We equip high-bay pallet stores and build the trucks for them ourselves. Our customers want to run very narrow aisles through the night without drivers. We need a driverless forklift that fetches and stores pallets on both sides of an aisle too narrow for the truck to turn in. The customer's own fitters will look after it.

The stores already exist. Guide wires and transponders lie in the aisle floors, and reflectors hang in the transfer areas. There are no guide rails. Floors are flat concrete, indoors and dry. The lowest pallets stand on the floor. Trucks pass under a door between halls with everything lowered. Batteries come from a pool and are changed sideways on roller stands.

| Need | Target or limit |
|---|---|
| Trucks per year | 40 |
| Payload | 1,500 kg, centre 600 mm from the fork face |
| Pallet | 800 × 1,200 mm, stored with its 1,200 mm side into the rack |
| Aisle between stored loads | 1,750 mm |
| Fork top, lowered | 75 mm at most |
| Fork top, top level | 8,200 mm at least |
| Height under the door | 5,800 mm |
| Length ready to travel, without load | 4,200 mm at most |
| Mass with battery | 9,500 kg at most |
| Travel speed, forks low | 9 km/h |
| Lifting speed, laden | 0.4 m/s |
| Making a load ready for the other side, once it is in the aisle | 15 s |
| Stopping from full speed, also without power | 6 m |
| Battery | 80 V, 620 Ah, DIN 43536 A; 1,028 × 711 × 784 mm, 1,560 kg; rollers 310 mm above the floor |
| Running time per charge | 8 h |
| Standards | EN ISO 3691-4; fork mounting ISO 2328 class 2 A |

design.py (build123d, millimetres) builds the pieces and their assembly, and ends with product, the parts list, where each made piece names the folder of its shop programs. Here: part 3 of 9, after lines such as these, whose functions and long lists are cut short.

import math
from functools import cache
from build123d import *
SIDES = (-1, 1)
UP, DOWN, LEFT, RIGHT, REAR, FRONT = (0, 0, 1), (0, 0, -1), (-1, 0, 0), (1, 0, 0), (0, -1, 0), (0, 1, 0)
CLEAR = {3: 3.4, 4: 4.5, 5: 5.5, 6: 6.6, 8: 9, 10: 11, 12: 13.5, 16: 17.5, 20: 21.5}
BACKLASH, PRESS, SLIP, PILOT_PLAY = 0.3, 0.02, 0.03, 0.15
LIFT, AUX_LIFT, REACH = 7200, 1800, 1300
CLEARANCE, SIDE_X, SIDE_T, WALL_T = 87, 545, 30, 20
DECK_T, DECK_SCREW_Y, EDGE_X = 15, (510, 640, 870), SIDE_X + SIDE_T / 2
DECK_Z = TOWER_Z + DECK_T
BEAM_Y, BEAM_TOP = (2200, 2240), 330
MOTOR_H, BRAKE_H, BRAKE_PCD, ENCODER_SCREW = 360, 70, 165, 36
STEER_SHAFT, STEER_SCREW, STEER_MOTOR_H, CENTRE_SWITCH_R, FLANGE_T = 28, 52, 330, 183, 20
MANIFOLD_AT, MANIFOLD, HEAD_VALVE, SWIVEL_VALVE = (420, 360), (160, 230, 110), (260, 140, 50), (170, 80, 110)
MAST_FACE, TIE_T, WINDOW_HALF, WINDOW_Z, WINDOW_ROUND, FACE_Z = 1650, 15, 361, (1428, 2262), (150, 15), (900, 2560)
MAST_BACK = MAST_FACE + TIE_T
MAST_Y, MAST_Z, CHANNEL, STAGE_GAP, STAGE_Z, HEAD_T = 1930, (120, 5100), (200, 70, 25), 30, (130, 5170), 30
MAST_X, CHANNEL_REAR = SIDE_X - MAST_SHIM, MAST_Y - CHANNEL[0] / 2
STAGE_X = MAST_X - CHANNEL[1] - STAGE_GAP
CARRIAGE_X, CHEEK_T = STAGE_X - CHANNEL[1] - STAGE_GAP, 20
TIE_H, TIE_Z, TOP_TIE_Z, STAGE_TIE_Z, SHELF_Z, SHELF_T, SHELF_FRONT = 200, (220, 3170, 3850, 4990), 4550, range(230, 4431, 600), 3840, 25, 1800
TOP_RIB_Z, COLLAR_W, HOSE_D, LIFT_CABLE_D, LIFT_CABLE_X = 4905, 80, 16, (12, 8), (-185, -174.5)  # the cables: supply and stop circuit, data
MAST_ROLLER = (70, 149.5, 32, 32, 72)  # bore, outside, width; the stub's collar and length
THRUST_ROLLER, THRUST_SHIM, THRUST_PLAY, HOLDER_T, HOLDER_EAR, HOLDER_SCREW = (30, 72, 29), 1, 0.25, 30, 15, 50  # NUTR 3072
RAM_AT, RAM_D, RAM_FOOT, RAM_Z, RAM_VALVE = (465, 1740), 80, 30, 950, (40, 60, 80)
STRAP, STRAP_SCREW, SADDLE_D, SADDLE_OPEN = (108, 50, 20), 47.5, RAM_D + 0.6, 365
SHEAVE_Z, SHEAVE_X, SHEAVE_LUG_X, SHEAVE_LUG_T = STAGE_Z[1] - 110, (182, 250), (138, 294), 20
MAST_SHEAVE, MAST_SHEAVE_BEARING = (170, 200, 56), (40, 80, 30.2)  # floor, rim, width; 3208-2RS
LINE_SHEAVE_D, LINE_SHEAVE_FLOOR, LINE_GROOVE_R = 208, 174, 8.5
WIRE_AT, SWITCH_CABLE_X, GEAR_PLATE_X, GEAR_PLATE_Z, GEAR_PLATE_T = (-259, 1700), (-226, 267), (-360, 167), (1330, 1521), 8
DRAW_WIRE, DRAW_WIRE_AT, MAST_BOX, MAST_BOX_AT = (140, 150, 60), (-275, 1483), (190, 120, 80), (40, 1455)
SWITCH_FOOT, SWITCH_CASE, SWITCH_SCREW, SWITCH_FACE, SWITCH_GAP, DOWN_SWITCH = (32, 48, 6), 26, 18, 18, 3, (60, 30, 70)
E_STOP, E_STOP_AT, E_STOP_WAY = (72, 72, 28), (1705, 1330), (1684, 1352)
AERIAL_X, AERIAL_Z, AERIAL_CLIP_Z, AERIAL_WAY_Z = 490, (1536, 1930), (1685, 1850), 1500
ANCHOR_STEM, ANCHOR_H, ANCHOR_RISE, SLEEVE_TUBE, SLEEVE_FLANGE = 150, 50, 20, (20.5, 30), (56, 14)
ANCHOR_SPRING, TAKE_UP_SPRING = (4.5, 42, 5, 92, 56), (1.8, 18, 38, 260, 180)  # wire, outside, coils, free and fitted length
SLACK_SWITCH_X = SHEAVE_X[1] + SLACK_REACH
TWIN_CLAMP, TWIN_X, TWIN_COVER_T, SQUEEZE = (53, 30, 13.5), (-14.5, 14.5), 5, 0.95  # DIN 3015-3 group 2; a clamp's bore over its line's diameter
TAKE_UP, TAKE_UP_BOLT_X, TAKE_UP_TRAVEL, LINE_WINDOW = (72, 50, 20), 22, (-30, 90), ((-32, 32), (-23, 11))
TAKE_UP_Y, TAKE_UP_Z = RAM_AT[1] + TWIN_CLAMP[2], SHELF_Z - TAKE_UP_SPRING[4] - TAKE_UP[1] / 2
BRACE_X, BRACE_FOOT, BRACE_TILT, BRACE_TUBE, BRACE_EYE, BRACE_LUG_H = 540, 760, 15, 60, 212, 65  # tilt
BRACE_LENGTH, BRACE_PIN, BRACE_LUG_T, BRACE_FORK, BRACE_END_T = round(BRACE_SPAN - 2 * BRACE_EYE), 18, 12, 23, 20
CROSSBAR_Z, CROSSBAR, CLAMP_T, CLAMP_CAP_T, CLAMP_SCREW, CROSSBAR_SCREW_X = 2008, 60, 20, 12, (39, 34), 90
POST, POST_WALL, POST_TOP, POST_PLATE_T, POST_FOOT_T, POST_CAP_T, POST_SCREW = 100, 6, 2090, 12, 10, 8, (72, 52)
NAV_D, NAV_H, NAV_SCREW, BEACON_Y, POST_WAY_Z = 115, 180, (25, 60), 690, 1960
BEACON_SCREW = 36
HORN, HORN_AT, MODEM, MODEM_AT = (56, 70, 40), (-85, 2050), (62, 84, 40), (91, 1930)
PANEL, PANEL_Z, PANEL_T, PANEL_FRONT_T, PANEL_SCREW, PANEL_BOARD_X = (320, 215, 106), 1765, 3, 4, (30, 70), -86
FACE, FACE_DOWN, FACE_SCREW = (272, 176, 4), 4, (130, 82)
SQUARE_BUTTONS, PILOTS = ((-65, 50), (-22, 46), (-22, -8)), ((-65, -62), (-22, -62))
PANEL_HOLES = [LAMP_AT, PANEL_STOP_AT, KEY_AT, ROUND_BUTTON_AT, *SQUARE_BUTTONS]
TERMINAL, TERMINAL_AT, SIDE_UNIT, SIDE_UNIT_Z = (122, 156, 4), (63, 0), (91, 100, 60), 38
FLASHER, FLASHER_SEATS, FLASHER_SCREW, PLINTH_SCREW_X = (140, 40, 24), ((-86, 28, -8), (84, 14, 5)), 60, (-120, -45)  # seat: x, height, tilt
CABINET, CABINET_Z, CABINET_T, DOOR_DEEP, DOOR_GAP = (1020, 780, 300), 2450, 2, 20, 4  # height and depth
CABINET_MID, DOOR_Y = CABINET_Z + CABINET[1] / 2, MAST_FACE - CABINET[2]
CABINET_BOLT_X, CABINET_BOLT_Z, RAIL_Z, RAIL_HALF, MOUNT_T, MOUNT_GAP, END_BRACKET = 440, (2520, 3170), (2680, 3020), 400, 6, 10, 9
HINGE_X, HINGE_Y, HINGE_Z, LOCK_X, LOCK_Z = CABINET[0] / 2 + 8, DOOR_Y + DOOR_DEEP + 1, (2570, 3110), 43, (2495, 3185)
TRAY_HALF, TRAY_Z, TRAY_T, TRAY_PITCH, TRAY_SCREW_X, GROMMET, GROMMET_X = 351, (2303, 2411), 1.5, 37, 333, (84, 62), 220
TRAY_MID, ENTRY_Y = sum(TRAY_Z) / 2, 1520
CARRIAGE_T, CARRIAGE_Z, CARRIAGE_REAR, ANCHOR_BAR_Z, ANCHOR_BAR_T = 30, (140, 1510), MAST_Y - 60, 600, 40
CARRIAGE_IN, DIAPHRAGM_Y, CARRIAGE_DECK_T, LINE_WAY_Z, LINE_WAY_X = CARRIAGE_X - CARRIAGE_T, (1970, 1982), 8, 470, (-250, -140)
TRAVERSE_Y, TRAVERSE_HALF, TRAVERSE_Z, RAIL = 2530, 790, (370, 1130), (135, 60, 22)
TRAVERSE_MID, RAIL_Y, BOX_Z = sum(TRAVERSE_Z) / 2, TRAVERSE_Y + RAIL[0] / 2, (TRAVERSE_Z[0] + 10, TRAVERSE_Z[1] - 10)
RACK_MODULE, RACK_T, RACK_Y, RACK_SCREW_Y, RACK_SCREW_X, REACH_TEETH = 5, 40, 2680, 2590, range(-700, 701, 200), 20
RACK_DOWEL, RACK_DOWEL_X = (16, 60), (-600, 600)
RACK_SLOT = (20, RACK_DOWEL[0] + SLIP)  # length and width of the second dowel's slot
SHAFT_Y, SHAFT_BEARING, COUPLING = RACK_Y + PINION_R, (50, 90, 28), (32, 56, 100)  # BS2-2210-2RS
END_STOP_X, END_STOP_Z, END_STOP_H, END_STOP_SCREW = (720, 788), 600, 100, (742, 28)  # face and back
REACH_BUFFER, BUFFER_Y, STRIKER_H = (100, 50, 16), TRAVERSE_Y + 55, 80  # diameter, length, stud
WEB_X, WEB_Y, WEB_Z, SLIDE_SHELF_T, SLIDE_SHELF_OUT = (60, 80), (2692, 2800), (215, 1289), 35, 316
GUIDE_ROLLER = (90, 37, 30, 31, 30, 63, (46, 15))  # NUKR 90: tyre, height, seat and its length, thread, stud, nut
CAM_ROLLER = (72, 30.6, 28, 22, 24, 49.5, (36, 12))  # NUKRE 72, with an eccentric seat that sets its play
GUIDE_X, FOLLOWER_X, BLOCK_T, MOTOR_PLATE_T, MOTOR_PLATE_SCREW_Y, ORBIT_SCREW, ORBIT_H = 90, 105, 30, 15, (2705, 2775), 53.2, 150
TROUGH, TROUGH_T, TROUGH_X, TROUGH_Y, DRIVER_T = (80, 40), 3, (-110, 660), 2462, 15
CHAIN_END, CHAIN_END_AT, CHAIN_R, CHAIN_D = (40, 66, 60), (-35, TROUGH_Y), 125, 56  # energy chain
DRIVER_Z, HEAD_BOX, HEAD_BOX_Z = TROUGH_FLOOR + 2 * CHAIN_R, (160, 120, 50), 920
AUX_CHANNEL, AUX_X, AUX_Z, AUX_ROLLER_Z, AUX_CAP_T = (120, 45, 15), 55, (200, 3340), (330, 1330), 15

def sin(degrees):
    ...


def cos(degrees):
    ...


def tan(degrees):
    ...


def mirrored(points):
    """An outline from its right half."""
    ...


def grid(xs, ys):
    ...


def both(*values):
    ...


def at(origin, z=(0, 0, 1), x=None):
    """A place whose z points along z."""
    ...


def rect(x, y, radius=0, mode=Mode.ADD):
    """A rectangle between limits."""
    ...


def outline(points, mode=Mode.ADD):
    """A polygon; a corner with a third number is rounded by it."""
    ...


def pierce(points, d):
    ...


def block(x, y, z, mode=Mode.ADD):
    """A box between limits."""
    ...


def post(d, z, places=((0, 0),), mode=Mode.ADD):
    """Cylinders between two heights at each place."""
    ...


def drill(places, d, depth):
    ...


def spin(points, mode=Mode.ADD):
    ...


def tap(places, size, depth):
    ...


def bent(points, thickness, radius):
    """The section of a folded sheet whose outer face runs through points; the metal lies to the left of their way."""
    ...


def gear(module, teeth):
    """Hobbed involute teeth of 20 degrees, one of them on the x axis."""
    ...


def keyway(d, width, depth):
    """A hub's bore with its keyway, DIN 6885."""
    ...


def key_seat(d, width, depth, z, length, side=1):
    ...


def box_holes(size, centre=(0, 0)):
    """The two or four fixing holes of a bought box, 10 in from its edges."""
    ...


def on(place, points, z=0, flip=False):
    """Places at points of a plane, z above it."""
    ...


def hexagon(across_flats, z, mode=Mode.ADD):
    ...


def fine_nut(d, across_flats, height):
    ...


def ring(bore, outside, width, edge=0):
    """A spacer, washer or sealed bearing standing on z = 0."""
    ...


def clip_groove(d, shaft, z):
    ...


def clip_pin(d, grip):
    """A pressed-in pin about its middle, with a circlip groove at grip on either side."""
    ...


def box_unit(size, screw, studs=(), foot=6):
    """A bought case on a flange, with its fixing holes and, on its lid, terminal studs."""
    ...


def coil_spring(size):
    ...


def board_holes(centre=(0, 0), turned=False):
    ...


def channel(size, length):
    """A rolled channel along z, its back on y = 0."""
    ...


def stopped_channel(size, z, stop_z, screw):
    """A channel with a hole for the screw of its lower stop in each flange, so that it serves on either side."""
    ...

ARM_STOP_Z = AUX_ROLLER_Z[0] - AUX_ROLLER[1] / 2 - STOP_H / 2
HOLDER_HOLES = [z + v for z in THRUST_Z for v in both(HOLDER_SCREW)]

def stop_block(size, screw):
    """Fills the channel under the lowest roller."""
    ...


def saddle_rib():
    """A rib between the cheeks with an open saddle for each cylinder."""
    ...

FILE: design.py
TAKE_UP_BOLTS = [(x + v, TAKE_UP_Y + TAKE_UP[2] / 2) for x in both(SHEAVE_X[0]) for v in both(TAKE_UP_BOLT_X)]


def make_anchor_shelf():
    """Steadies both cylinders; the chains' sprung anchors, their switches and the take-ups of hoses and cables hang under it."""
    with BuildPart() as plate:
        add(saddle_rib())
        with BuildSketch():
            for x in both(SHEAVE_X[0]):
                rect([x + v for v in LINE_WINDOW[0]], [RAM_AT[1] + v for v in LINE_WINDOW[1]], 10)
        extrude(amount=SHELF_T, mode=Mode.SUBTRACT)
        post(CLEAR[20], (0, SHELF_T), grid(both(SHEAVE_X[1]), RAM_AT[1:]), Mode.SUBTRACT)
        post(12, (0, SHELF_T), TAKE_UP_BOLTS, Mode.SUBTRACT)
        tap(on(Pos(0, RAM_AT[1]), grid(both(SLACK_SWITCH_X), both(SWITCH_SCREW)), 0, True), 4, 10)
    return plate.part


def make_top_rib():
    """Steadies the cylinders at their glands."""
    with BuildPart() as plate:
        add(saddle_rib())
        with BuildSketch():
            for side in SIDES:  # a chain and two lines pass each opening
                rect((side * (SHEAVE_X[0] - 35), side * (SHEAVE_X[1] + 28)), [RAM_AT[1] + v for v in both(20)], 12)
        extrude(amount=SHELF_T, mode=Mode.SUBTRACT)
    return plate.part


def make_mast_collar():
    """Keeps the channels from spreading where the stage's side rollers stand at full lift."""
    out, rear, front = MAST_X + COLLAR_W, MAST_FACE - COLLAR_W, MAST_Y + CHANNEL[0] / 2
    with BuildPart() as collar:
        with BuildSketch():
            outline([(-out, rear, 60), (out, rear, 60), (out, CHANNEL_REAR), (MAST_X + 25, front), (MAST_X, front), (MAST_X, MAST_FACE),
                     (-MAST_X, MAST_FACE), (-MAST_X, front), (-MAST_X - 25, front), (-out, CHANNEL_REAR)])
            pierce(grid(both(MAST_X), [MAST_FACE]), 26)
        extrude(amount=SHELF_T)
    return collar.part


def make_ram_strap():
    """Closes a saddle round its cylinder, which stays free to breathe."""
    width, deep, thickness = STRAP
    with BuildPart() as strap:
        with BuildSketch():
            rect((-width / 2, width / 2), (0, deep))
            pierce([(0, 0)], SADDLE_D)
        extrude(amount=thickness)
        drill([at((x, deep, thickness / 2), FRONT) for x in both(STRAP_SCREW)], CLEAR[6], deep)
    return strap.part


def make_take_up():
    """Carries a twin clamp and slides on two bolts, whose springs keep 65 to 225 N on the lines; its tongue ends the travel under the shelf."""
    width, high, thickness = TAKE_UP
    with BuildPart() as plate:
        with BuildSketch():
            outline(mirrored([(width / 2, -high / 2), (width / 2, high / 2), (10, high / 2, 2), (10, high / 2 + TAKE_UP_TRAVEL[1], 3)]))
            pierce([(0, 0)], 8)
        extrude(amount=thickness)
        drill([at((x, high / 2, thickness / 2), FRONT) for x in both(TAKE_UP_BOLT_X)], 12.5, high)
    return plate.part


def make_take_up_spring():
    return coil_spring(TAKE_UP_SPRING)


def make_anchor_sleeve():
    """The taut chain, with 2.3 kN at the least, draws it hard against the plate, and the switch sees its flange."""
    (bore, tube), (flange, thick), seat = SLEEVE_TUBE, SLEEVE_FLANGE, ANCHOR_SPRING[4]
    with BuildPart() as sleeve:
        spin([(bore, 0), (tube - 1, 0), (tube, 0.5), (tube, seat), (flange, seat), (flange, seat + thick - 0.5), (flange - 1, seat + thick), (bore, seat + thick)])
    return sleeve.part


def make_anchor_spring():
    """Draws a slack chain's anchor down and the flange away from the switch: 570 N as fitted and 250 N at the end, against 120 N of hanging chain."""
    return coil_spring(ANCHOR_SPRING)


def make_gear_plate():
    """Carries the height encoder and the terminal box at the foot of the window."""
    with BuildPart() as plate:
        with BuildSketch():
            outline([(GEAR_PLATE_X[0], GEAR_PLATE_Z[0]), (GEAR_PLATE_X[1], GEAR_PLATE_Z[0]), (GEAR_PLATE_X[1], GEAR_PLATE_Z[1], 6), (-195, GEAR_PLATE_Z[1]),
                     (-195, GEAR_PLATE_Z[1] + 40, 6), (GEAR_PLATE_X[0], GEAR_PLATE_Z[1] + 40, 6)])
            rect((-120, -55), (1436, 1480), 12, Mode.SUBTRACT)
            rect((-248, -135), (1447, 1465), 6, Mode.SUBTRACT)
            pierce(grid([149], (1453, 1503)), 18.5)
            pierce([*box_holes(DRAW_WIRE, DRAW_WIRE_AT), *box_holes(MAST_BOX, MAST_BOX_AT)], 5)
        extrude(amount=GEAR_PLATE_T)
    return plate.part


def draw_wire_encoder():
    with BuildPart() as unit:
        add(box_unit(DRAW_WIRE, 5))
        with Locations(at((WIRE_AT[0] - DRAW_WIRE_AT[0], -DRAW_WIRE[1] / 2, WIRE_AT[1] - MAST_BACK - GEAR_PLATE_T), REAR)):
            spin([(0, -5), (28, -5), (28, 25), (12, 47), (0, 47)])
    return unit.part


def e_stop_button():
    with BuildPart() as button:
        spin([(0, E_STOP[2]), (24, E_STOP[2]), (24, E_STOP[2] + 12), (40, E_STOP[2] + 12), (40, E_STOP[2] + 22), (28, E_STOP[2] + 27), (0, E_STOP[2] + 27)])
    return button.part


def ram_barrel(size, stroke):
    """Lift cylinder with a cushioned bottom, a long guide with rod seal and wiper, a thread in its foot and its holding valve toward -x."""
    (bore, rod, length), (out, width, high) = size, RAM_VALVE
    with BuildPart() as barrel:
        post(RAM_D, (0, length))
        block((-RAM_D / 2 - out, 0), both(width / 2), (10, 10 + high))
        post(16, (0, 30), mode=Mode.SUBTRACT)
        spin([(0, 40), (bore, 40), (bore, stroke + 100), (rod + 0.1, stroke + 100), (rod + 0.1, length), (0, length)], Mode.SUBTRACT)
    return barrel.part


def ram_rod(size, top, stud):
    bore, d, _ = size
    with BuildPart() as rod:
        end = [(16, top), (16, top + 26), (0, top + 26)] if stud else [(16, top), (16, top - 34), (0, top - 34)]
        spin([(0, 40), (bore - 0.1, 40), (bore - 0.1, 100), (d, 100), (d, top), *end])
    return rod.part


def make_stage_tie():
    with BuildPart() as plate:
        with BuildSketch():
            Rectangle(2 * STAGE_X - 20, TIE_H)
        extrude(amount=WALL_T)
    return plate.part


def make_head_plate():
    with BuildPart() as plate:
        with BuildSketch():
            rect((-RAM_AT[0] - 45, RAM_AT[0] + 45), (MAST_BACK + 15, MAST_Y + CHANNEL[0] / 2 + 10), 25)
            pierce(grid(both(RAM_AT[0]), RAM_AT[1:]), CLEAR[16])
            pierce(grid(both(CARRIAGE_X - CARRIAGE_T / 2 - 5), [MAST_Y]), 10)
        extrude(amount=HEAD_T)
    return plate.part


def rubber_buffer(d, length, stud=10):
    with BuildPart() as buffer:
        post(d, (0, length))
        post(stud, (-1.6 * stud, 0))
    return buffer.part


def make_sheave_lug():
    with BuildPart() as lug:
        with BuildSketch():
            outline([(-50, -50, 45), (50, -50, 45), (50, STAGE_Z[1] - SHEAVE_Z), (-50, STAGE_Z[1] - SHEAVE_Z)])
            pierce([(0, 0)], MAST_SHEAVE_BEARING[0])
        extrude(amount=SHEAVE_LUG_T)
        drill([at((0, -50, SHEAVE_LUG_T / 2), (0, -1, 0))], 8, 35)
    return lug.part


def sheave(size, bearing):
    """A flanged chain pulley about its middle; the bearing is pressed in from above, onto a lip."""
    (floor, rim, width), (_, seat, wide) = size, bearing
    half, flange = width / 2, 3.5
    with BuildPart() as pulley:
        spin([(seat - 7, -half), (rim - 1, -half), (rim, 0.5 - half), (rim, flange - half), (floor, flange - half), (floor, half - flange), (rim, half - flange), (rim, half - 0.5), (rim - 1, half),
              (seat + 2, half), (seat - PRESS, half - 1), (seat - PRESS, -wide / 2), (seat - 7, -wide / 2)])
    return pulley.part


def make_mast_sheave():
    return sheave(MAST_SHEAVE, MAST_SHEAVE_BEARING)


def line_sheave_blank():
    return sheave((LINE_SHEAVE_D, LINE_SHEAVE_D, MAST_SHEAVE[2]), MAST_SHEAVE_BEARING)


def make_line_sheave():
    """A round groove for each hose or cable; the rim runs so close under the head plate that none can climb out."""
    with BuildPart() as pulley:
        add(line_sheave_blank())
        with BuildSketch(Plane.XZ):
            with Locations(*grid([LINE_SHEAVE_D / 2], TWIN_X)):
                SlotOverall(LINE_SHEAVE_D - LINE_SHEAVE_FLOOR, 2 * LINE_GROOVE_R)
        revolve(axis=Axis.Z, mode=Mode.SUBTRACT)
    return pulley.part


SHEAVE_SPACER = (SHEAVE_X[1] - SHEAVE_X[0] - MAST_SHEAVE_BEARING[2]) / 2
SHEAVE_GRIP = SHEAVE_LUG_X[1] - SHEAVE_LUG_X[0] + SHEAVE_LUG_T


def make_sheave_spacer():
    return ring(MAST_SHEAVE_BEARING[0] + 0.4, 50, SHEAVE_SPACER - 0.05, 0.5)


def make_sheave_pin():
    d = MAST_SHEAVE_BEARING[0]
    with BuildPart() as pin:
        spin([(0, -6), (50, -6), (52, -5), (52, 0), (d - SLIP, 0), *clip_groove(d, d - SLIP, SHEAVE_GRIP), (d - SLIP, SHEAVE_GRIP + 6), (d - 3, SHEAVE_GRIP + 7.5), (0, SHEAVE_GRIP + 7.5)])
    return pin.part


def roller_stub(roller):
    """Welded on by its collar."""
    d, _, width, collar, length = roller
    with BuildPart() as stub:
        spin([(0, 0), (d + 18, 0), (d + 18, collar - 1), (d + 16, collar), (d + PRESS, collar), *clip_groove(d, d + PRESS, collar + width), (d + PRESS, length - 1), (d - 2, length), (0, length)])
    return stub.part


def make_mast_stub():
    return roller_stub(MAST_ROLLER)


THRUST_OUT = STAGE_GAP + CHANNEL[1] - CHANNEL[2] - THRUST_SHIM - THRUST_PLAY - THRUST_ROLLER[1] / 2
HOLDER_HALF, THRUST_GRIP = HOLDER_SCREW + 12, HOLDER_T / 2 + THRUST_ROLLER[2]


def make_thrust_holder():
    """Carries two rollers that run on the web of the channel outside it; its foot is on x = 0, and a shim under it sets the side play."""
    nose = THRUST_OUT + 28
    with BuildPart() as holder:
        with BuildSketch():
            outline([(0, -HOLDER_HALF), (HOLDER_EAR, -HOLDER_HALF), (HOLDER_EAR, -34, 5), (nose, -26, 25), (nose, 26, 25), (HOLDER_EAR, 34, 5), (HOLDER_EAR, HOLDER_HALF), (0, HOLDER_HALF)])
            pierce([(THRUST_OUT, 0)], THRUST_ROLLER[0])
        extrude(amount=HOLDER_T)
        drill([at((HOLDER_EAR, y, HOLDER_T / 2), RIGHT) for y in both(HOLDER_SCREW)], CLEAR[10], HOLDER_EAR)
    return holder.part


def make_thrust_shim():
    with BuildPart() as shim:
        with BuildSketch():
            RectangleRounded(HOLDER_T, 2 * HOLDER_HALF, 2)
            pierce(grid([0], both(HOLDER_SCREW)), CLEAR[10])
        extrude(amount=THRUST_SHIM)
    return shim.part


def make_thrust_pin():
    return clip_pin(THRUST_ROLLER[0], THRUST_GRIP)


def thrust_roller():
    bore, d, width = THRUST_ROLLER
    with BuildPart() as roller:
        spin([(bore, 0), (44, 0), (44, 0.5), (d - 2, 0.5), (d, 1.5), (d, width - 1.5), (d - 2, width - 0.5), (44, width - 0.5), (44, width), (bore, width)])
    return roller.part


def chain_anchor():
    """Clevis for a leaf chain on an M20 stem; z = 0 is the foot of the clevis."""
    with BuildPart() as anchor:
        post(20, (-ANCHOR_STEM, 0))
        block((-16, 16), (-13, 13), (0, ANCHOR_H))
        chamfer(anchor.edges().group_by(Axis.Z)[-1].filter_by(Axis.X), 6)
    return anchor.part


def aerial():
    low, high = AERIAL_Z
    with BuildPart() as unit:
        with Locations(at((0, 0, 30), FRONT)):
            spin([(0, low), (40, low), (40, low + 50), (28, low + 50), (28, high - 45), (42, high - 45), (42, high - 4), (34, high), (0, high)])
        for z in AERIAL_CLIP_Z:
            block((-17, 17), (z - 9, z + 9), (0, 47))
            block((0, 35), (z - 9, z + 9), (0, 6))
        post(CLEAR[6], (0, 6), grid([26], AERIAL_CLIP_Z), Mode.SUBTRACT)
    return unit.part


# ---------------------------------------------------------------- braces and crossbar
def box_tube(width, wall, length):
    with BuildPart() as tube:
        with BuildSketch():
            RectangleRounded(width, width, 1.5 * wall)
            RectangleRounded(width - 2 * wall, width - 2 * wall, 0.5 * wall, mode=Mode.SUBTRACT)
        extrude(amount=length)
    return tube.part


def make_brace():
    return box_tube(BRACE_TUBE, 4, BRACE_LENGTH)


def make_brace_end():
    with BuildPart() as plate:
        with BuildSketch():
            RectangleRounded(BRACE_TUBE, BRACE_TUBE, 6)
            pierce([(0, 0)], 20)
        extrude(amount=BRACE_END_T)
    return plate.part


def eye_bolt():
    """DIN 444; the eye is at the origin, about x."""
    with BuildPart() as eye:
        post(20, (0, BRACE_EYE + 30))
        with Locations(at((0, 0, 0), RIGHT)):
            post(40, (-BRACE_FORK / 2 + 0.5, BRACE_FORK / 2 - 0.5))
            post(BRACE_PIN, (-20, 20), mode=Mode.SUBTRACT)
    return eye.part


def make_brace_lug():
    with BuildPart() as lug:
        with BuildSketch():
            outline([(-45, -BRACE_LUG_H), (45, -BRACE_LUG_H), (26, 28, 22), (-26, 28, 22)])
            pierce([(0, 0)], BRACE_PIN)
        extrude(amount=BRACE_LUG_T)
    return lug.part


BRACE_GRIP = BRACE_FORK + 2 * BRACE_LUG_T


def make_brace_pin():
    """Pin with a grip on its inner end."""
    d = BRACE_PIN - 0.1
    with BuildPart() as pin:
        spin([(0, -70), (24, -70), (28, -68), (28, -50), (20, -50), (20, -16), (34, -16), (34, 0), (d, 0), (d, BRACE_GRIP - 2), (d - 3, BRACE_GRIP - 0.5), (0, BRACE_GRIP - 0.5)])
        tap([Pos(0, 0, BRACE_GRIP - 0.5)], 8, 17)
    return pin.part

CROSSBAR_HALF = BRACE_X - BRACE_TUBE / 2 - CLAMP_T
CLAMP_HOLES = [(y + z * tan(BRACE_TILT), z) for y, z in grid(both(CLAMP_SCREW[0]), both(CLAMP_SCREW[1]))]


def make_crossbar():
    with BuildPart() as tube:
        add(box_tube(CROSSBAR, 4, 2 * CROSSBAR_HALF))
        for way, d in ((-1, CLEAR[10]), (1, 19)):  # the screws' heads pass the far wall
            drill([at((way * CROSSBAR / 2, 0, CROSSBAR_HALF + x), (way, 0, 0)) for x in both(CROSSBAR_SCREW_X)], d, 4)
    return tube.part


def clamp_plate(hole, thickness):
    with BuildPart() as plate:
        with BuildSketch():
            outline([(y + z * tan(BRACE_TILT), z, 6) for y, z in ((-54, -46), (54, -46), (54, 46), (-54, 46))])
            pierce(CLAMP_HOLES, hole)
        extrude(amount=thickness)
    return plate.part


def make_clamp_plate():
    return clamp_plate(10, CLAMP_T)


def make_clamp_cap():
    return clamp_plate(CLEAR[10], CLAMP_CAP_T)


# ---------------------------------------------------------------- post and panel
POST_FOOT_Z = DECK_Z + POST_FOOT_T


def make_post():
    face = lambda x, z: at((x, -POST / 2, z - POST_FOOT_Z), REAR)
    with BuildPart() as tube:
        add(box_tube(POST, POST_WALL, POST_TOP - POST_CAP_T - POST_FOOT_Z))
        drill([face(x, PANEL_Z + z) for x, z in grid(both(PANEL_SCREW[0]), both(PANEL_SCREW[1]))], 6, POST_WALL)
        drill([face(0, PANEL_Z), face(0, POST_WAY_Z)], 25, POST_WALL)
    return tube.part


def make_post_foot():
    with BuildPart() as plate:
        with BuildSketch():
            RectangleRounded(2 * POST_SCREW[0] + 32, 2 * POST_SCREW[1] + 32, 10)
            pierce(grid(both(POST_SCREW[0]), both(POST_SCREW[1])), CLEAR[10])
            pierce([(0, 0)], 60)
        extrude(amount=POST_FOOT_T)
    return plate.part


def make_post_cap():
    with BuildPart() as plate:
        with BuildSketch():
            RectangleRounded(POST, 2 * NAV_SCREW[1] + 26, 8)
            pierce(grid(both(NAV_SCREW[0]), both(NAV_SCREW[1])), 6)
            pierce([(0, 0)], 30)
        extrude(amount=POST_CAP_T)
    return plate.part


def make_post_plate():
    top = POST_TOP - POST_CAP_T - 2
    with BuildPart() as plate:
        with BuildSketch():
            outline([(-60, 1885), (124, 1885, 6), (124, 2019, 6), (45, 2019), (45, top), (-112, top, 8), (-120, 2040), (-120, 1945, 10)])
            pierce(grid(both(CROSSBAR_SCREW_X), [CROSSBAR_Z]), 10)
            pierce([*box_holes(HORN, HORN_AT), *box_holes(MODEM, MODEM_AT)], 4)
        extrude(amount=POST_PLATE_T)
    return plate.part


def modem():
    with BuildPart() as unit:
        add(box_unit(MODEM, 4))
        with Locations(at((MODEM[0] / 2 - 4, MODEM[1] / 2 - 8, 34), FRONT)):
            post(7, (0, 98))
    return unit.part


def nav_body():
    with BuildPart() as unit:
        spin([(0, 0), (108, 0), (108, 24), (140, 24), (140, 34), (NAV_D, 34), (NAV_D, 125), (0, 125)])
        post(16, (0, 34), grid(both(NAV_SCREW[0]), both(NAV_SCREW[1])))
        post(CLEAR[6], (0, 34), grid(both(NAV_SCREW[0]), both(NAV_SCREW[1])), Mode.SUBTRACT)
    return unit.part


def nav_window():
    with BuildPart() as window:
        post(NAV_D - 12, (125, 153))
    return window.part


def nav_cap():
    with BuildPart() as cap:
        spin([(0, 153), (NAV_D, 153), (NAV_D, NAV_H - 12), (NAV_D - 24, NAV_H), (0, NAV_H)])
    return cap.part


def beacon():
    with BuildPart() as lamp:
        with BuildSketch():
            SlotCenterToCenter(2 * BEACON_SCREW, 14)
            pierce(grid(both(BEACON_SCREW), [0]), CLEAR[4])
        extrude(amount=4)
        spin([(0, -DECK_T), (12, -DECK_T), (12, 0), (58, 0), (58, 32), (48, 44), (26, 50), (0, 50)])
    return lamp.part


def pan(width, height, deep, thickness):
    """A sheet with all four edges folded up; the corners are relieved."""
    x, y, relief = width / 2, height / 2, 2 * thickness + 1
    with BuildPart() as tray:
        with BuildSketch(Plane.XZ):
            bent([(-x, deep), (-x, 0), (x, 0), (x, deep)], thickness, thickness)
        extrude(amount=y - relief, both=True)
        with BuildSketch(Plane.YZ):
            bent([(-y, deep), (-y, 0), (y, 0), (y, deep)], thickness, thickness)
        extrude(amount=x - relief, both=True)
    return tray.part


def make_panel_box():
    with BuildPart() as box:
        add(pan(*PANEL, PANEL_T))
        post(CLEAR[6], (0, PANEL_T), grid(both(PANEL_SCREW[0]), both(PANEL_SCREW[1])), Mode.SUBTRACT)
        post(25, (0, PANEL_T), mode=Mode.SUBTRACT)
        post(3, (0, PANEL_T), board_holes((PANEL_BOARD_X, 0), True), Mode.SUBTRACT)
        drill([at((PANEL[0] / 2, SIDE_UNIT_Z, PANEL[2] / 2), RIGHT)], 22.5, PANEL_T)
        drill([at((x, PANEL[1] / 2, PANEL[2] / 2), FRONT) for x in PLINTH_SCREW_X], CLEAR[4], PANEL_T)
        drill([at((x, PANEL[1] / 2, PANEL[2] / 2), FRONT) for x, _, _ in FLASHER_SEATS], 9, PANEL_T)
    return box.part


def make_panel_front():
    with BuildPart() as plate:
        with BuildSketch():
            RectangleRounded(*PANEL[:2], 5)
            with Locations((0, -FACE_DOWN)):
                RectangleRounded(FACE[0] - 22, FACE[1] - 22, 8, mode=Mode.SUBTRACT)
                pierce(grid(both(FACE_SCREW[0]), both(FACE_SCREW[1])), 4)
        extrude(amount=PANEL_FRONT_T)
    return plate.part


def make_panel_face():
    with BuildPart() as plate:
        with BuildSketch():
            RectangleRounded(*FACE[:2], 3)
            pierce(grid(both(FACE_SCREW[0]), both(FACE_SCREW[1])), CLEAR[4])
            pierce(PANEL_HOLES, 22.5)
            pierce(PILOTS, 8.5)
            pierce(box_holes(TERMINAL, TERMINAL_AT), 4)
            with Locations(TERMINAL_AT):
                RectangleRounded(TERMINAL[0] - 30, TERMINAL[1] - 36, 3, mode=Mode.SUBTRACT)
        extrude(amount=FACE[2])
    return plate.part


def push_button(d, height, thread=22, square=False):
    with BuildPart() as button:
        post(thread, (-30, 0))
        if square:
            block((-d / 2, d / 2), (-d / 2 - 1, d / 2 + 1), (0, height - 2))
            post(d - 8, (0, height))
        else:
            spin([(0, 0), (d, 0), (d, height - 3), (d - 6, height), (0, height)])
    return button.part


def terminal():
    with BuildPart() as unit:
        with BuildSketch():
            RectangleRounded(*TERMINAL[:2], 4)
            pierce(box_holes(TERMINAL), CLEAR[4])
        extrude(amount=TERMINAL[2])
        block((18 - TERMINAL[0] / 2, TERMINAL[0] / 2 - 18), (20 - TERMINAL[1] / 2, TERMINAL[1] / 2 - 20), (-35, 0))
        with BuildSketch(Plane.XY.offset(TERMINAL[2])):  # the display's bezel
            rect((-53, 53), (5, 61), 4)
            rect((-44, 44), (8, 58), 4, Mode.SUBTRACT)
        extrude(amount=2)
        with Locations((0, -32, TERMINAL[2])):
            with GridLocations(22, 19, 4, 3):
                Box(17, 14, 1.5)
    return unit.part


def display():
    with BuildPart() as glass:
        with BuildSketch(Plane.XY.offset(TERMINAL[2])):
            rect((-44, 44), (8, 58), 4)
        extrude(amount=1)
    return glass.part


def side_unit():
    """Four-button box on a conduit nipple; its origin is on the panel's flank."""
    with BuildPart() as unit:
        block((0, SIDE_UNIT[0]), (-SIDE_UNIT[1] / 2, SIDE_UNIT[1] / 2), (-SIDE_UNIT[2] / 2, SIDE_UNIT[2] / 2))
        fillet(unit.edges().filter_by(Axis.Z), 5)
        block((6, 70), (SIDE_UNIT[1] / 2, SIDE_UNIT[1] / 2 + 8), both(SIDE_UNIT[2] / 2))
        post(29, (0, SIDE_UNIT[2] / 2 + 4), grid((24, 58), (-28, 10)))
        post(22, (0, SIDE_UNIT[2] / 2 + 8), grid((24, 58), (-28, 10)))
        with Locations(at((0, 0, 0), LEFT)):
            post(22, (0, 14))
    return unit.part


def flasher_seat(x, height, tilt):
    return Pos(x, 0, height) * Rot(0, tilt, 0)


def make_plinth():
    """Seats for the two flashers on the panel's top."""
    ends = [(x + side * (FLASHER[0] / 2 + 1) * cos(tilt), height - side * (FLASHER[0] / 2 + 1) * sin(tilt)) for x, height, tilt in FLASHER_SEATS for side in SIDES]
    with BuildPart() as plinth:
        with BuildSketch(Plane.XZ):
            outline([(ends[0][0], 0), *ends, (ends[-1][0], 0)])
        extrude(amount=FLASHER[1] / 2 + 3, both=True)
        post(2.7, (0, 12), grid(PLINTH_SCREW_X, [0]), Mode.SUBTRACT)
        post(8.6, (-PANEL_T - 1, 0), [(x, 0) for x, _, _ in FLASHER_SEATS])  # bushes for the leads
        post(5.4, (-PANEL_T - 1, 60), [(x, 0) for x, _, _ in FLASHER_SEATS], Mode.SUBTRACT)
        drill([flasher_seat(*seat) * Pos(x, 0) for seat in FLASHER_SEATS for x in both(FLASHER_SCREW)], 2.7, 20)
    return plinth.part


def flasher():
    with BuildPart() as lamp:
        with BuildSketch():
            RectangleRounded(*FLASHER[:2], 8)
        extrude(amount=FLASHER[2])
        fillet(lamp.edges().group_by(Axis.Z)[-1], 6)
        post(4, (0, 5), grid(both(FLASHER_SCREW), [0]), Mode.SUBTRACT)
        post(9, (5, FLASHER[2]), grid(both(FLASHER_SCREW), [0]), Mode.SUBTRACT)
    return lamp.part


# ---------------------------------------------------------------- cabinet
CABINET_SIDE = CABINET[2] - DOOR_DEEP - 2


def make_cabinet_shell():
    half = CABINET[0] / 2
    with BuildPart() as shell:
        with BuildSketch(Plane.XZ.offset(-CABINET_MID)):
            bent([(-half, CABINET_SIDE), (-half, 0), (half, 0), (half, CABINET_SIDE)], CABINET_T, CABINET_T)
        extrude(amount=CABINET[1] / 2, both=True)
        post(CLEAR[10], (0, CABINET_T), grid(both(CABINET_BOLT_X), CABINET_BOLT_Z), Mode.SUBTRACT)
    return shell.part


def cabinet_end(entries):
    """Floor or roof with the lip that the locks catch behind; y runs from the lip to the back."""
    half, deep = CABINET[0] / 2 - CABINET_T, CABINET_SIDE - CABINET_T
    with BuildPart() as plate:
        with BuildSketch(Plane.YZ):
            bent([(0, 22), (0, 0), (deep, 0)], CABINET_T, CABINET_T)
        extrude(amount=half, both=True)
        chamfer(plate.edges().filter_by(Axis.Z).group_by(Axis.Y)[-1], CABINET_T)
        if entries:
            with BuildSketch():
                with Locations(*grid(both(GROMMET_X), [ENTRY_Y - MAST_FACE + CABINET_SIDE])):
                    RectangleRounded(*GROMMET, 16)
            extrude(amount=CABINET_T, mode=Mode.SUBTRACT)
    return plate.part


def make_cabinet_floor():
    return cabinet_end(True)


def make_cabinet_roof():
    return cabinet_end(False)


DOOR_W = (CABINET[0] - DOOR_GAP) / 2
DOOR_X = (DOOR_W + DOOR_GAP) / 2


def make_left_door():
    return pan(DOOR_W, CABINET[1], DOOR_DEEP, CABINET_T)


def make_right_door():
    with BuildPart() as door:
        add(make_left_door())
        post(22.5, (0, CABINET_T), [(LOCK_X - DOOR_X, z - CABINET_MID) for z in LOCK_Z], Mode.SUBTRACT)
    return door.part


def make_door_strip():
    """On the left door; the right door shuts on it."""
    with BuildPart() as strip:
        with BuildSketch():
            Rectangle(30, CABINET[1] - 150)
        extrude(amount=CABINET_T)
    return strip.part


def hinge_half(side, upper):
    """A knuckle of a weld-on hinge about z; its flat lies toward the cabinet's middle."""
    with BuildPart() as half:
        z = (0.2, 40) if upper else (-40, 0)
        post(14, z)
        block((-8 * side, 0), (-12, -1) if upper else (1, 12), z)
        post(8.1 if upper else 8, z, mode=Mode.SUBTRACT)
    return half.part


def hinge_pin():
    with BuildPart() as pin:
        spin([(0, -36), (6, -36), (8, -34), (8, 40.2), (14, 40.2), (14, 42), (8, 45), (0, 45)])
    return pin.part


LOCK_GRIP = DOOR_DEEP + 2 + CABINET_T + 0.2


def lock_housing():
    with BuildPart() as housing:
        spin([(16.1, 4), (26, 4), (28, 2), (28, 0), (22, 0), (22, -18), (12.1, -18), (12.1, -4), (16.1, -4)])
    return housing.part


def lock_spindle():
    with BuildPart() as spindle:
        spin([(0, 3), (16, 3), (16, -3.9), (12, -3.9), (12, -18.1), (16, -18.1), (16, -LOCK_GRIP), (0, -LOCK_GRIP)])
        block((-4, 4), (-4, 4), (-LOCK_GRIP - 3.5, -LOCK_GRIP))
        block((-1.5, 1.5), (-6, 6), (0, 3), Mode.SUBTRACT)
        post(5, (-LOCK_GRIP - 4, 10 - LOCK_GRIP), mode=Mode.SUBTRACT)
    return spindle.part


def make_lock_cam():
    with BuildPart() as cam:
        with BuildSketch():
            rect((-10, 10), (-36, 10), 6)
            Rectangle(8.2, 8.2, mode=Mode.SUBTRACT)
        extrude(amount=4)
    return cam.part


def make_mounting_spacer():
    return ring(CLEAR[10], 28, MOUNT_GAP, 0.5)


def make_mounting_plate():
    with BuildPart() as plate:
        with BuildSketch():
            rect((-CABINET_BOLT_X - 30, CABINET_BOLT_X + 30), (CABINET_BOLT_Z[0] - 25, CABINET_BOLT_Z[1] + 25), 6)
            pierce(grid(both(CABINET_BOLT_X), CABINET_BOLT_Z), CLEAR[10])
            pierce(grid(both(RAIL_HALF - 15), RAIL_Z), 5)
        extrude(amount=MOUNT_T)
    return plate.part


def din_rail():
    """EN 60715, 35 x 7.5, along x."""
    with BuildPart() as rail:
        with BuildSketch(Plane.YZ):
            outline(mirrored([(13.5, 0), (13.5, 6.5), (17.5, 6.5), (17.5, 7.5), (12.5, 7.5), (12.5, 1)]))
        extrude(amount=RAIL_HALF, both=True)
        post(CLEAR[5], (0, 1), grid(both(RAIL_HALF - 15), [0]), Mode.SUBTRACT)
    return rail.part


def rail_unit(width, height, deep, modules=1):
    """A case, or a row of modules, whose foot hooks round the rail's flanges."""
    with BuildPart() as unit:
        block((-width / 2, width / 2), (-height / 2, height / 2), (4, deep))
        chamfer(unit.edges().group_by(Axis.Z)[-1].filter_by(Axis.X), min(12, deep / 5))
        block((-width, width), (-17.5, 17.5), (6.5, 7.5), Mode.SUBTRACT)
        block((-width, width), (-16.8, 16.8), (0, 7.5), Mode.SUBTRACT)
        for side in SIDES:
            block((-width, width), (side * 19, side * 22), (0, 24), Mode.SUBTRACT)
            block((-width, width), (side * 14, side * 17.5), (7.5, 24), Mode.SUBTRACT)
        for k in range(1, modules):
            block((k * width / modules - width / 2 - 0.5, k * width / modules - width / 2 + 0.5), (-height, height), (deep - 10, deep), Mode.SUBTRACT)
    return unit.part


def end_bracket():
    """Snaps on beside a unit; its screw bears on the rail's floor."""
    with BuildPart() as bracket:
        add(rail_unit(END_BRACKET, 50, 35))
        post(4, (0, 35), mode=Mode.SUBTRACT)
    return bracket.part


def round_grommet(grip):
    with BuildPart() as body:
        spin([(21, 2), (30, 2), (30, 0), (25, 0), (25, -grip), (26.4, -grip), (24, -grip - 2), (21, -grip - 2)])
    return body.part


def make_cable_tray():
    half = (TRAY_Z[1] - TRAY_Z[0]) / 2
    slots = [(k * TRAY_PITCH, y) for k in range(-9, 10) for y in (-32, 0, 32) if abs(abs(k * TRAY_PITCH) - GROMMET_X) > GROMMET[0] / 2 + 16 and (y or abs(k) < 9)]
    with BuildPart() as tray:
        with BuildSketch(Plane.YZ):
            bent([(-half, 15), (-half, 0), (half, 0), (half, 15)], TRAY_T, TRAY_T)
        extrude(amount=TRAY_HALF, both=True)
        with BuildSketch():
            with Locations(*slots):
                SlotOverall(22, 7)
            with Locations(*grid(both(GROMMET_X), [0])):
                RectangleRounded(*GROMMET, 16)
            with Locations(*grid(both(TRAY_SCREW_X), [0])):
                Circle(CLEAR[6] / 2)
        extrude(amount=TRAY_T, mode=Mode.SUBTRACT)
    return tray.part


def grommet(size):
    with BuildPart() as body:
        with BuildSketch():
            RectangleRounded(size[0] + 12, size[1] + 12, 22)
        extrude(amount=4)
        with BuildSketch():
            RectangleRounded(*size, 16)
        extrude(amount=-16)
        with BuildSketch():
            RectangleRounded(size[0] - 8, size[1] - 8, 12)
        extrude(amount=20, both=True, mode=Mode.SUBTRACT)
    return body.part


# ---------------------------------------------------------------- carriage and traverse
END_STOP_HOLES, CHAIN_END_HOLES = grid(both(END_STOP_SCREW[0]), [END_STOP_Z + z for z in both(END_STOP_SCREW[1])]), grid([0], both(15))
CHAIN_END_SCREWS = [(CHAIN_END_AT[0] + x, CHAIN_END_AT[1] + y) for x, y in CHAIN_END_HOLES]


def make_carriage_plate():
    """With the diaphragm, two decks and the traverse plate, the pair makes a closed box."""
    (low, high), front, knee = CARRIAGE_Z, TRAVERSE_Y - WALL_T, MAST_Y + 130
    with BuildPart() as plate:
        with BuildSketch():
            outline([(CARRIAGE_REAR, low, 20), (knee, low, 30), (BEAM_Y[0] - 30, BOX_Z[0], 40), (front, BOX_Z[0]), (front, BOX_Z[1]), (front - 120, BOX_Z[1], 40), (knee, high, 60), (CARRIAGE_REAR, high, 20)])
            rect((2120, 2400), (580, 920), 80, Mode.SUBTRACT)
            pierce(grid([MAST_Y], HOLDER_HOLES), 10)
        extrude(amount=CARRIAGE_T)
    return plate.part


def make_diaphragm():
    """Ties the carriage's plates together between its side rollers."""
    with BuildPart() as plate:
        with BuildSketch():
            rect((-CARRIAGE_IN, CARRIAGE_IN), CARRIAGE_Z)
            pierce(grid([0], (380, 860, 1300)), 220)
            pierce(grid(both(SHEAVE_X[0]), [LINE_WAY_Z]), 70)
        extrude(amount=DIAPHRAGM_Y[1] - DIAPHRAGM_Y[0])
    return plate.part


def make_carriage_deck():
    with BuildPart() as deck:
        with BuildSketch():
            rect((-CARRIAGE_IN, CARRIAGE_IN), (DIAPHRAGM_Y[1], TRAVERSE_Y - WALL_T))
            rect(LINE_WAY_X, [TROUGH_Y + y for y in both(34)], 15, Mode.SUBTRACT)
            pierce(CHAIN_END_SCREWS, 6)
        extrude(amount=CARRIAGE_DECK_T)
    return deck.part


def make_chain_trough():
    width, high = TROUGH
    with BuildPart() as trough:
        with BuildSketch(Plane.YZ.offset(TROUGH_X[0])):
            bent([(TROUGH_Y - width / 2, high), (TROUGH_Y - width / 2, 0), (TROUGH_Y + width / 2, 0), (TROUGH_Y + width / 2, high)], TROUGH_T, TROUGH_T)
        extrude(amount=TROUGH_X[1] - TROUGH_X[0])
        post(CLEAR[6], (0, TROUGH_T), CHAIN_END_SCREWS, Mode.SUBTRACT)
    return trough.part


def chain_end():
    """End bracket of the energy chain, with the strain relief of its lines."""
    length, width, high = CHAIN_END
    with BuildPart() as bracket:
        block(both(length / 2), both(width / 2), (0, high))
        block(both(length / 2), both(CHAIN_D / 2), (10, high), Mode.SUBTRACT)
        post(CLEAR[6], (0, 10), CHAIN_END_HOLES, Mode.SUBTRACT)
    return bracket.part


def make_anchor_bar():
    """The twin clamps of hoses and cables are bolted into its two notches."""
    rear, seat = CARRIAGE_REAR - MAST_Y, TWIN_CLAMP[2]
    with BuildPart() as bar:
        with BuildSketch():
            rect((-CARRIAGE_IN, CARRIAGE_IN), (rear, DIAPHRAGM_Y[0] - MAST_Y))
            pierce(grid(both(SHEAVE_X[1]), [0]), CLEAR[20])
            for x in both(SHEAVE_X[0]):
                rect([x + v for v in LINE_WINDOW[0]], (rear - 10, seat), 5, Mode.SUBTRACT)
        extrude(amount=ANCHOR_BAR_T)
        drill([at((x, seat, ANCHOR_BAR_T / 2), REAR) for x in both(SHEAVE_X[0])], 8, DIAPHRAGM_Y[0] - MAST_Y)
    return bar.part


def make_traverse_plate():
    with BuildPart() as plate:
        with BuildSketch():
            rect((-TRAVERSE_HALF, TRAVERSE_HALF), BOX_Z)
            rect((-230, 230), (520, 980), 80, Mode.SUBTRACT)
            for side in SIDES:
                rect((side * 470, side * 700), (720, 1020), 50, Mode.SUBTRACT)
            pierce(END_STOP_HOLES, CLEAR[16])
        extrude(amount=WALL_T)
    return plate.part


def make_reach_rail():
    with BuildPart() as rail:
        add(channel(RAIL, 2 * TRAVERSE_HALF))
        drill([at((RACK_SCREW_Y - RAIL_Y, 0, TRAVERSE_HALF + x), REAR) for x in RACK_SCREW_X], 12, RAIL[2])
        drill([at((RACK_SCREW_Y - RAIL_Y, 0, TRAVERSE_HALF + x), REAR) for x in RACK_DOWEL_X], RACK_DOWEL[0], RAIL[2])
    return rail.part


RACK_BACK, RACK_PITCH = RACK_Y - TRAVERSE_Y - 20, math.pi * RACK_MODULE
RACK_GAPS = int(TRAVERSE_HALF / RACK_PITCH - 0.5)  # on each side of the middle one


def make_rack():
    """Its pitch line on y = 0; its flat face is the track of the slide's carrying rollers.
    The first dowel places it; the second stands in a slot and only keeps it parallel to the rail."""
    gap, deep = RACK_PITCH / 4 + BACKLASH / 2, 1.25 * RACK_MODULE
    flanks = ((-gap - RACK_MODULE * tan(20), RACK_MODULE), (deep * tan(20) - gap, -deep), (gap - deep * tan(20), -deep), (gap + RACK_MODULE * tan(20), RACK_MODULE))
    with BuildPart() as rack:
        with BuildSketch():
            teeth = [(k * RACK_PITCH + x, y) for k in range(-RACK_GAPS, RACK_GAPS + 1) for x, y in flanks]
            outline([(-TRAVERSE_HALF, RACK_MODULE), *teeth, (TRAVERSE_HALF, RACK_MODULE), (TRAVERSE_HALF, -RACK_BACK), (-TRAVERSE_HALF, -RACK_BACK)])
            pierce(grid(RACK_SCREW_X, [RACK_SCREW_Y - RACK_Y]), CLEAR[12])
            pierce([(RACK_DOWEL_X[0], RACK_SCREW_Y - RACK_Y)], RACK_DOWEL[0])
            with Locations((RACK_DOWEL_X[1], RACK_SCREW_Y - RACK_Y)):
                SlotOverall(*RACK_SLOT, mode=Mode.SUBTRACT)
        extrude(amount=RACK_T)
    return rack.part


def make_end_stop():
    """With its buffer it stops the laden slide from full speed."""
    (face, back), front = END_STOP_X, 2 * BUFFER_Y - TRAVERSE_Y
    with BuildPart() as stop:
        with BuildSketch():
            outline([(face, TRAVERSE_Y), (back, TRAVERSE_Y), (back, front, 25), (face, front)])
        extrude(amount=END_STOP_H)
        tap([at((face, BUFFER_Y, END_STOP_H / 2), LEFT)], REACH_BUFFER[2], 28)
        tap([at((END_STOP_SCREW[0], TRAVERSE_Y, END_STOP_H / 2 + z), REAR) for z in both(END_STOP_SCREW[1])], 16, 28)
    return stop.part


# ---------------------------------------------------------------- slide and auxiliary mast; x from the slide's middle
WEB_T, WEB_MID = WEB_X[1] - WEB_X[0], sum(WEB_X) / 2
SHELF_PINS, HEAD_VALVE_HOLES = ((-45, 2655), (45, 2655)), grid(both(WEB_MID), both(HEAD_VALVE[1] / 2 - 10))


def make_slide_web():
    with BuildPart() as plate:
        with BuildSketch():
            rect(WEB_Y, WEB_Z)
        extrude(amount=WEB_T)
        tap([at((y, WEB_Z[1], WEB_T / 2), FRONT) for y in MOTOR_PLATE_SCREW_Y], 10, 24)
        tap([at((WEB_Y[0], TRAVERSE_MID + z, WEB_T / 2), LEFT) for z in both(HEAD_VALVE[1] / 2 - 10)], 8, 20)
        tap([at((WEB_Y[0], HEAD_BOX_Z, WEB_T / 2), LEFT)], 5, 12)
    return plate.part


def make_slide_shelf():
    """Holds two guide rollers and one bearing of the pinion shaft; z points away from the slide's middle."""
    _, seat, width = SHAFT_BEARING
    with BuildPart() as plate:
        with BuildSketch():
            outline([(-135, RAIL_Y - 45, 15), (135, RAIL_Y - 45, 15), (135, WEB_Y[0] - 2), (WEB_X[0], WEB_Y[0] - 2), (WEB_X[0], WEB_Y[1]), (-WEB_X[0], WEB_Y[1]), (-WEB_X[0], WEB_Y[0] - 2), (-135, WEB_Y[0] - 2)])
            pierce(grid(both(GUIDE_X), [RAIL_Y]), GUIDE_ROLLER[2])
            pierce(SHELF_PINS, 8)
            pierce([(0, SHAFT_Y)], seat - 8)
        extrude(amount=SLIDE_SHELF_T)
        bearing_seat((0, SHAFT_Y, SLIDE_SHELF_T), UP, seat, width)
    return plate.part


def bearing_seat(mouth, way, d, depth):
    with Locations(at(mouth, way)):
        spin([(0, 0), (d + 2, 0), (d, -1), (d, -depth), (0, -depth)], Mode.SUBTRACT)


def make_roller_block():
    with BuildPart() as plate:
        with BuildSketch():
            rect((WEB_X[0] - FOLLOWER_X, 33), (-33, FOLLOWER_X - WEB_X[0]), 6)
            pierce([(0, 0)], CAM_ROLLER[2])
        extrude(amount=BLOCK_T)
    return plate.part


def make_striker():
    """Its tongue meets the buffers close to the traverse plate."""
    tongue, shoulder = END_STOP_X[0] - REACH_BUFFER[1] - REACH / 2, WEB_Y[0] - BLOCK_T
    with BuildPart() as plate:
        with BuildSketch():
            outline(mirrored([(tongue, TRAVERSE_Y + 10, 5), (tongue, shoulder, 20), (WEB_X[1], shoulder, 5), (WEB_X[1], WEB_Y[0])]))
        extrude(amount=STRIKER_H)
    return plate.part


def make_chain_driver():
    """Takes the energy chain's moving end along with the slide."""
    left, tip, rear = -AUX_X - AUX_CHANNEL[1], CHAIN_END_AT[0] + CHAIN_END[0] / 2, TROUGH_Y - CHAIN_END[1] / 2
    with BuildPart() as bar:
        with BuildSketch():
            outline([(tip, rear, 5), (left + 30, rear, 5), (left, TRAVERSE_Y), (left, WEB_Y[1]), (left + 28, WEB_Y[1]), (left + 28, 2640, 40), (tip, TRAVERSE_Y, 40)])
            pierce(CHAIN_END_SCREWS, 6)
        extrude(amount=DRIVER_T)
    return bar.part


def cam_follower(size):
    d, high, seat, seat_length, thread, stud, _ = size
    with BuildPart() as roller:
        spin([(0, -stud), (thread, -stud), *[(thread, -seat_length), (seat, -seat_length)] * (seat > thread), (seat, 0), (0.6 * d, 0), (0.6 * d, 1), (d - 2, 1), (d, 2), (d, high - 2), (d - 2, high - 1),
              (0.6 * d, high - 1), (0.6 * d, high), (0, high)])
        hexagon(14, (high - 8, high), Mode.SUBTRACT)
    return roller.part


def follower_nut(size):
    return fine_nut(size[4], *size[6])


PINION_SEAT = (SLIDE_SHELF_OUT, TRAVERSE_Z[1] - TRAVERSE_MID + RACK_T)
SHAFT_THREAD = (PINION_SEAT[1] + 14, PINION_SEAT[1] - 1)
SHAFT_TOP, COUPLING_KEY = SHAFT_THREAD[0] + COUPLING[2] / 2, (10, 8, 45)
PINION_KEY, PINION_KEY_Z, COUPLING_KEY_Z = (14, 9, 90), sum(PINION_SEAT) / 2 - 3, SHAFT_THREAD[0] + COUPLING[2] / 4
SHAFT_SEAT, PINION_BORE = SHAFT_BEARING[0] + PRESS, SHAFT_BEARING[0] + PRESS + SLIP


def make_pinion_shaft():
    """About its middle; two keys drive each pinion, and the upper end takes the motor's coupling."""
    (d, _, width), stub = SHAFT_BEARING, COUPLING[0] - SLIP
    (end, start), shoulder = SHAFT_THREAD, SLIDE_SHELF_OUT - width
    half = [(60, shoulder), (SHAFT_SEAT, shoulder), (SHAFT_SEAT, start - 5), (d - 2, start - 4), (42.5, start - 4), (42.5, start), (45, start), (45, end - 1.25), (42.5, end)]
    with BuildPart() as shaft:
        spin([(0, -end), *[(d, -z) for d, z in half[::-1]], *half, (stub, end), (stub, SHAFT_TOP - 1), (stub - 2, SHAFT_TOP), (0, SHAFT_TOP)])
        for z, side in grid(both(PINION_KEY_Z), SIDES):
            key_seat(d, PINION_KEY[0], 5.5, z, PINION_KEY[2], side)
        key_seat(COUPLING[0], COUPLING_KEY[0], 5, COUPLING_KEY_Z, COUPLING_KEY[2])
    return shaft.part


def coupling():
    """Keyed sleeve; its set screw bears on the pinion shaft's key."""
    bore, outside, length = COUPLING
    with BuildPart() as sleeve:
        with BuildSketch():
            Circle(outside / 2)
            keyway(bore, COUPLING_KEY[0], 3.3)
        extrude(amount=length)
        drill([at((outside / 2, 0, length / 4), RIGHT)], 8, (outside - bore) / 2 - 3)
    return sleeve.part


def make_reach_pinion():
    """Teeth on z = 0, with a hub that reaches to the bearing."""
    length = PINION_SEAT[1] - PINION_SEAT[0]
    with BuildPart() as pinion:
        with BuildSketch():
            gear(RACK_MODULE, REACH_TEETH)
        extrude(amount=RACK_T)
        spin([(0, RACK_T), (76, RACK_T), (76, length - 6), (62, length - 3), (62, length), (0, length)])
        with BuildSketch():
            Circle(PINION_BORE / 2)
            Rectangle(SHAFT_BEARING[0] + 2 * 3.8, PINION_KEY[0])
        extrude(amount=length, mode=Mode.SUBTRACT)
    return pinion.part


def make_motor_plate():
    with BuildPart() as plate:
        with BuildSketch():
            rect((-WEB_X[1] - 2, WEB_X[1] + 2), (SHAFT_Y - 60, WEB_Y[1] - 2), 6)
            pierce([(0, SHAFT_Y)], 83)  # SAE A
            pierce(grid(both(ORBIT_SCREW), [SHAFT_Y]), 12)
            pierce(grid(both(WEB_MID), MOTOR_PLATE_SCREW_Y), CLEAR[10])
        extrude(amount=MOTOR_PLATE_T)
    return plate.part


def orbit_motor():
    with BuildPart() as case:
        with BuildSketch():
            SlotCenterToCenter(2 * ORBIT_SCREW, 28)
            pierce(grid(both(ORBIT_SCREW), [0]), CLEAR[12])
        extrude(amount=FLANGE_T)
        spin([(0, -6), (82.5, -6), (82.5, 0), (86, 0), (86, ORBIT_H), (0, ORBIT_H)])
        spin([(0, -6), (COUPLING[0] + 0.1, -6), (COUPLING[0] + 0.1, 80), (66, 80), (66, 110), (10.2, 110), (10.2, ORBIT_H), (0, ORBIT_H)], Mode.SUBTRACT)
        post(4, (ORBIT_H - 12, ORBIT_H), grid(both(ENCODER_SCREW), [0]), Mode.SUBTRACT)
    return case.part


def orbit_shaft():
    d = COUPLING[0] - SLIP
    with BuildPart() as shaft:
        spin([(0, -68), (d, -68), (d, 80.2), (65, 80.2), (65, 109.8), (10, 109.8), (10, ORBIT_H + 20), (0, ORBIT_H + 20)])
        block((0, COUPLING[0] / 2 + 3), both(COUPLING_KEY[0] / 2), (-66, -66 + COUPLING_KEY[2]))
    return shaft.part


def make_aux_channel():
    return stopped_channel(AUX_CHANNEL, AUX_Z, ARM_STOP_Z, 12)


def make_arm_stop():
    return stop_block(AUX_CHANNEL, 12)


def make_aux_foot():
    with BuildPart() as plate:
        with BuildSketch():
            Rectangle(2 * AUX_X, AUX_CHANNEL[0] - 6)
            pierce([(0, 0)], CLEAR[16])
        extrude(amount=RAM_FOOT)
    return plate.part


def make_aux_steady():
    """An open saddle for the cylinder."""
    with BuildPart() as plate:
        with BuildSketch():
            rect((-AUX_X, AUX_X), (3 - AUX_CHANNEL[0] / 2, 0))
            pierce([(0, 0)], SADDLE_D)
        extrude(amount=STRAP[2])
        tap([at((x, 0, STRAP[2] / 2), FRONT) for x in both(STRAP_SCREW)], 6, 17)
    return plate.part
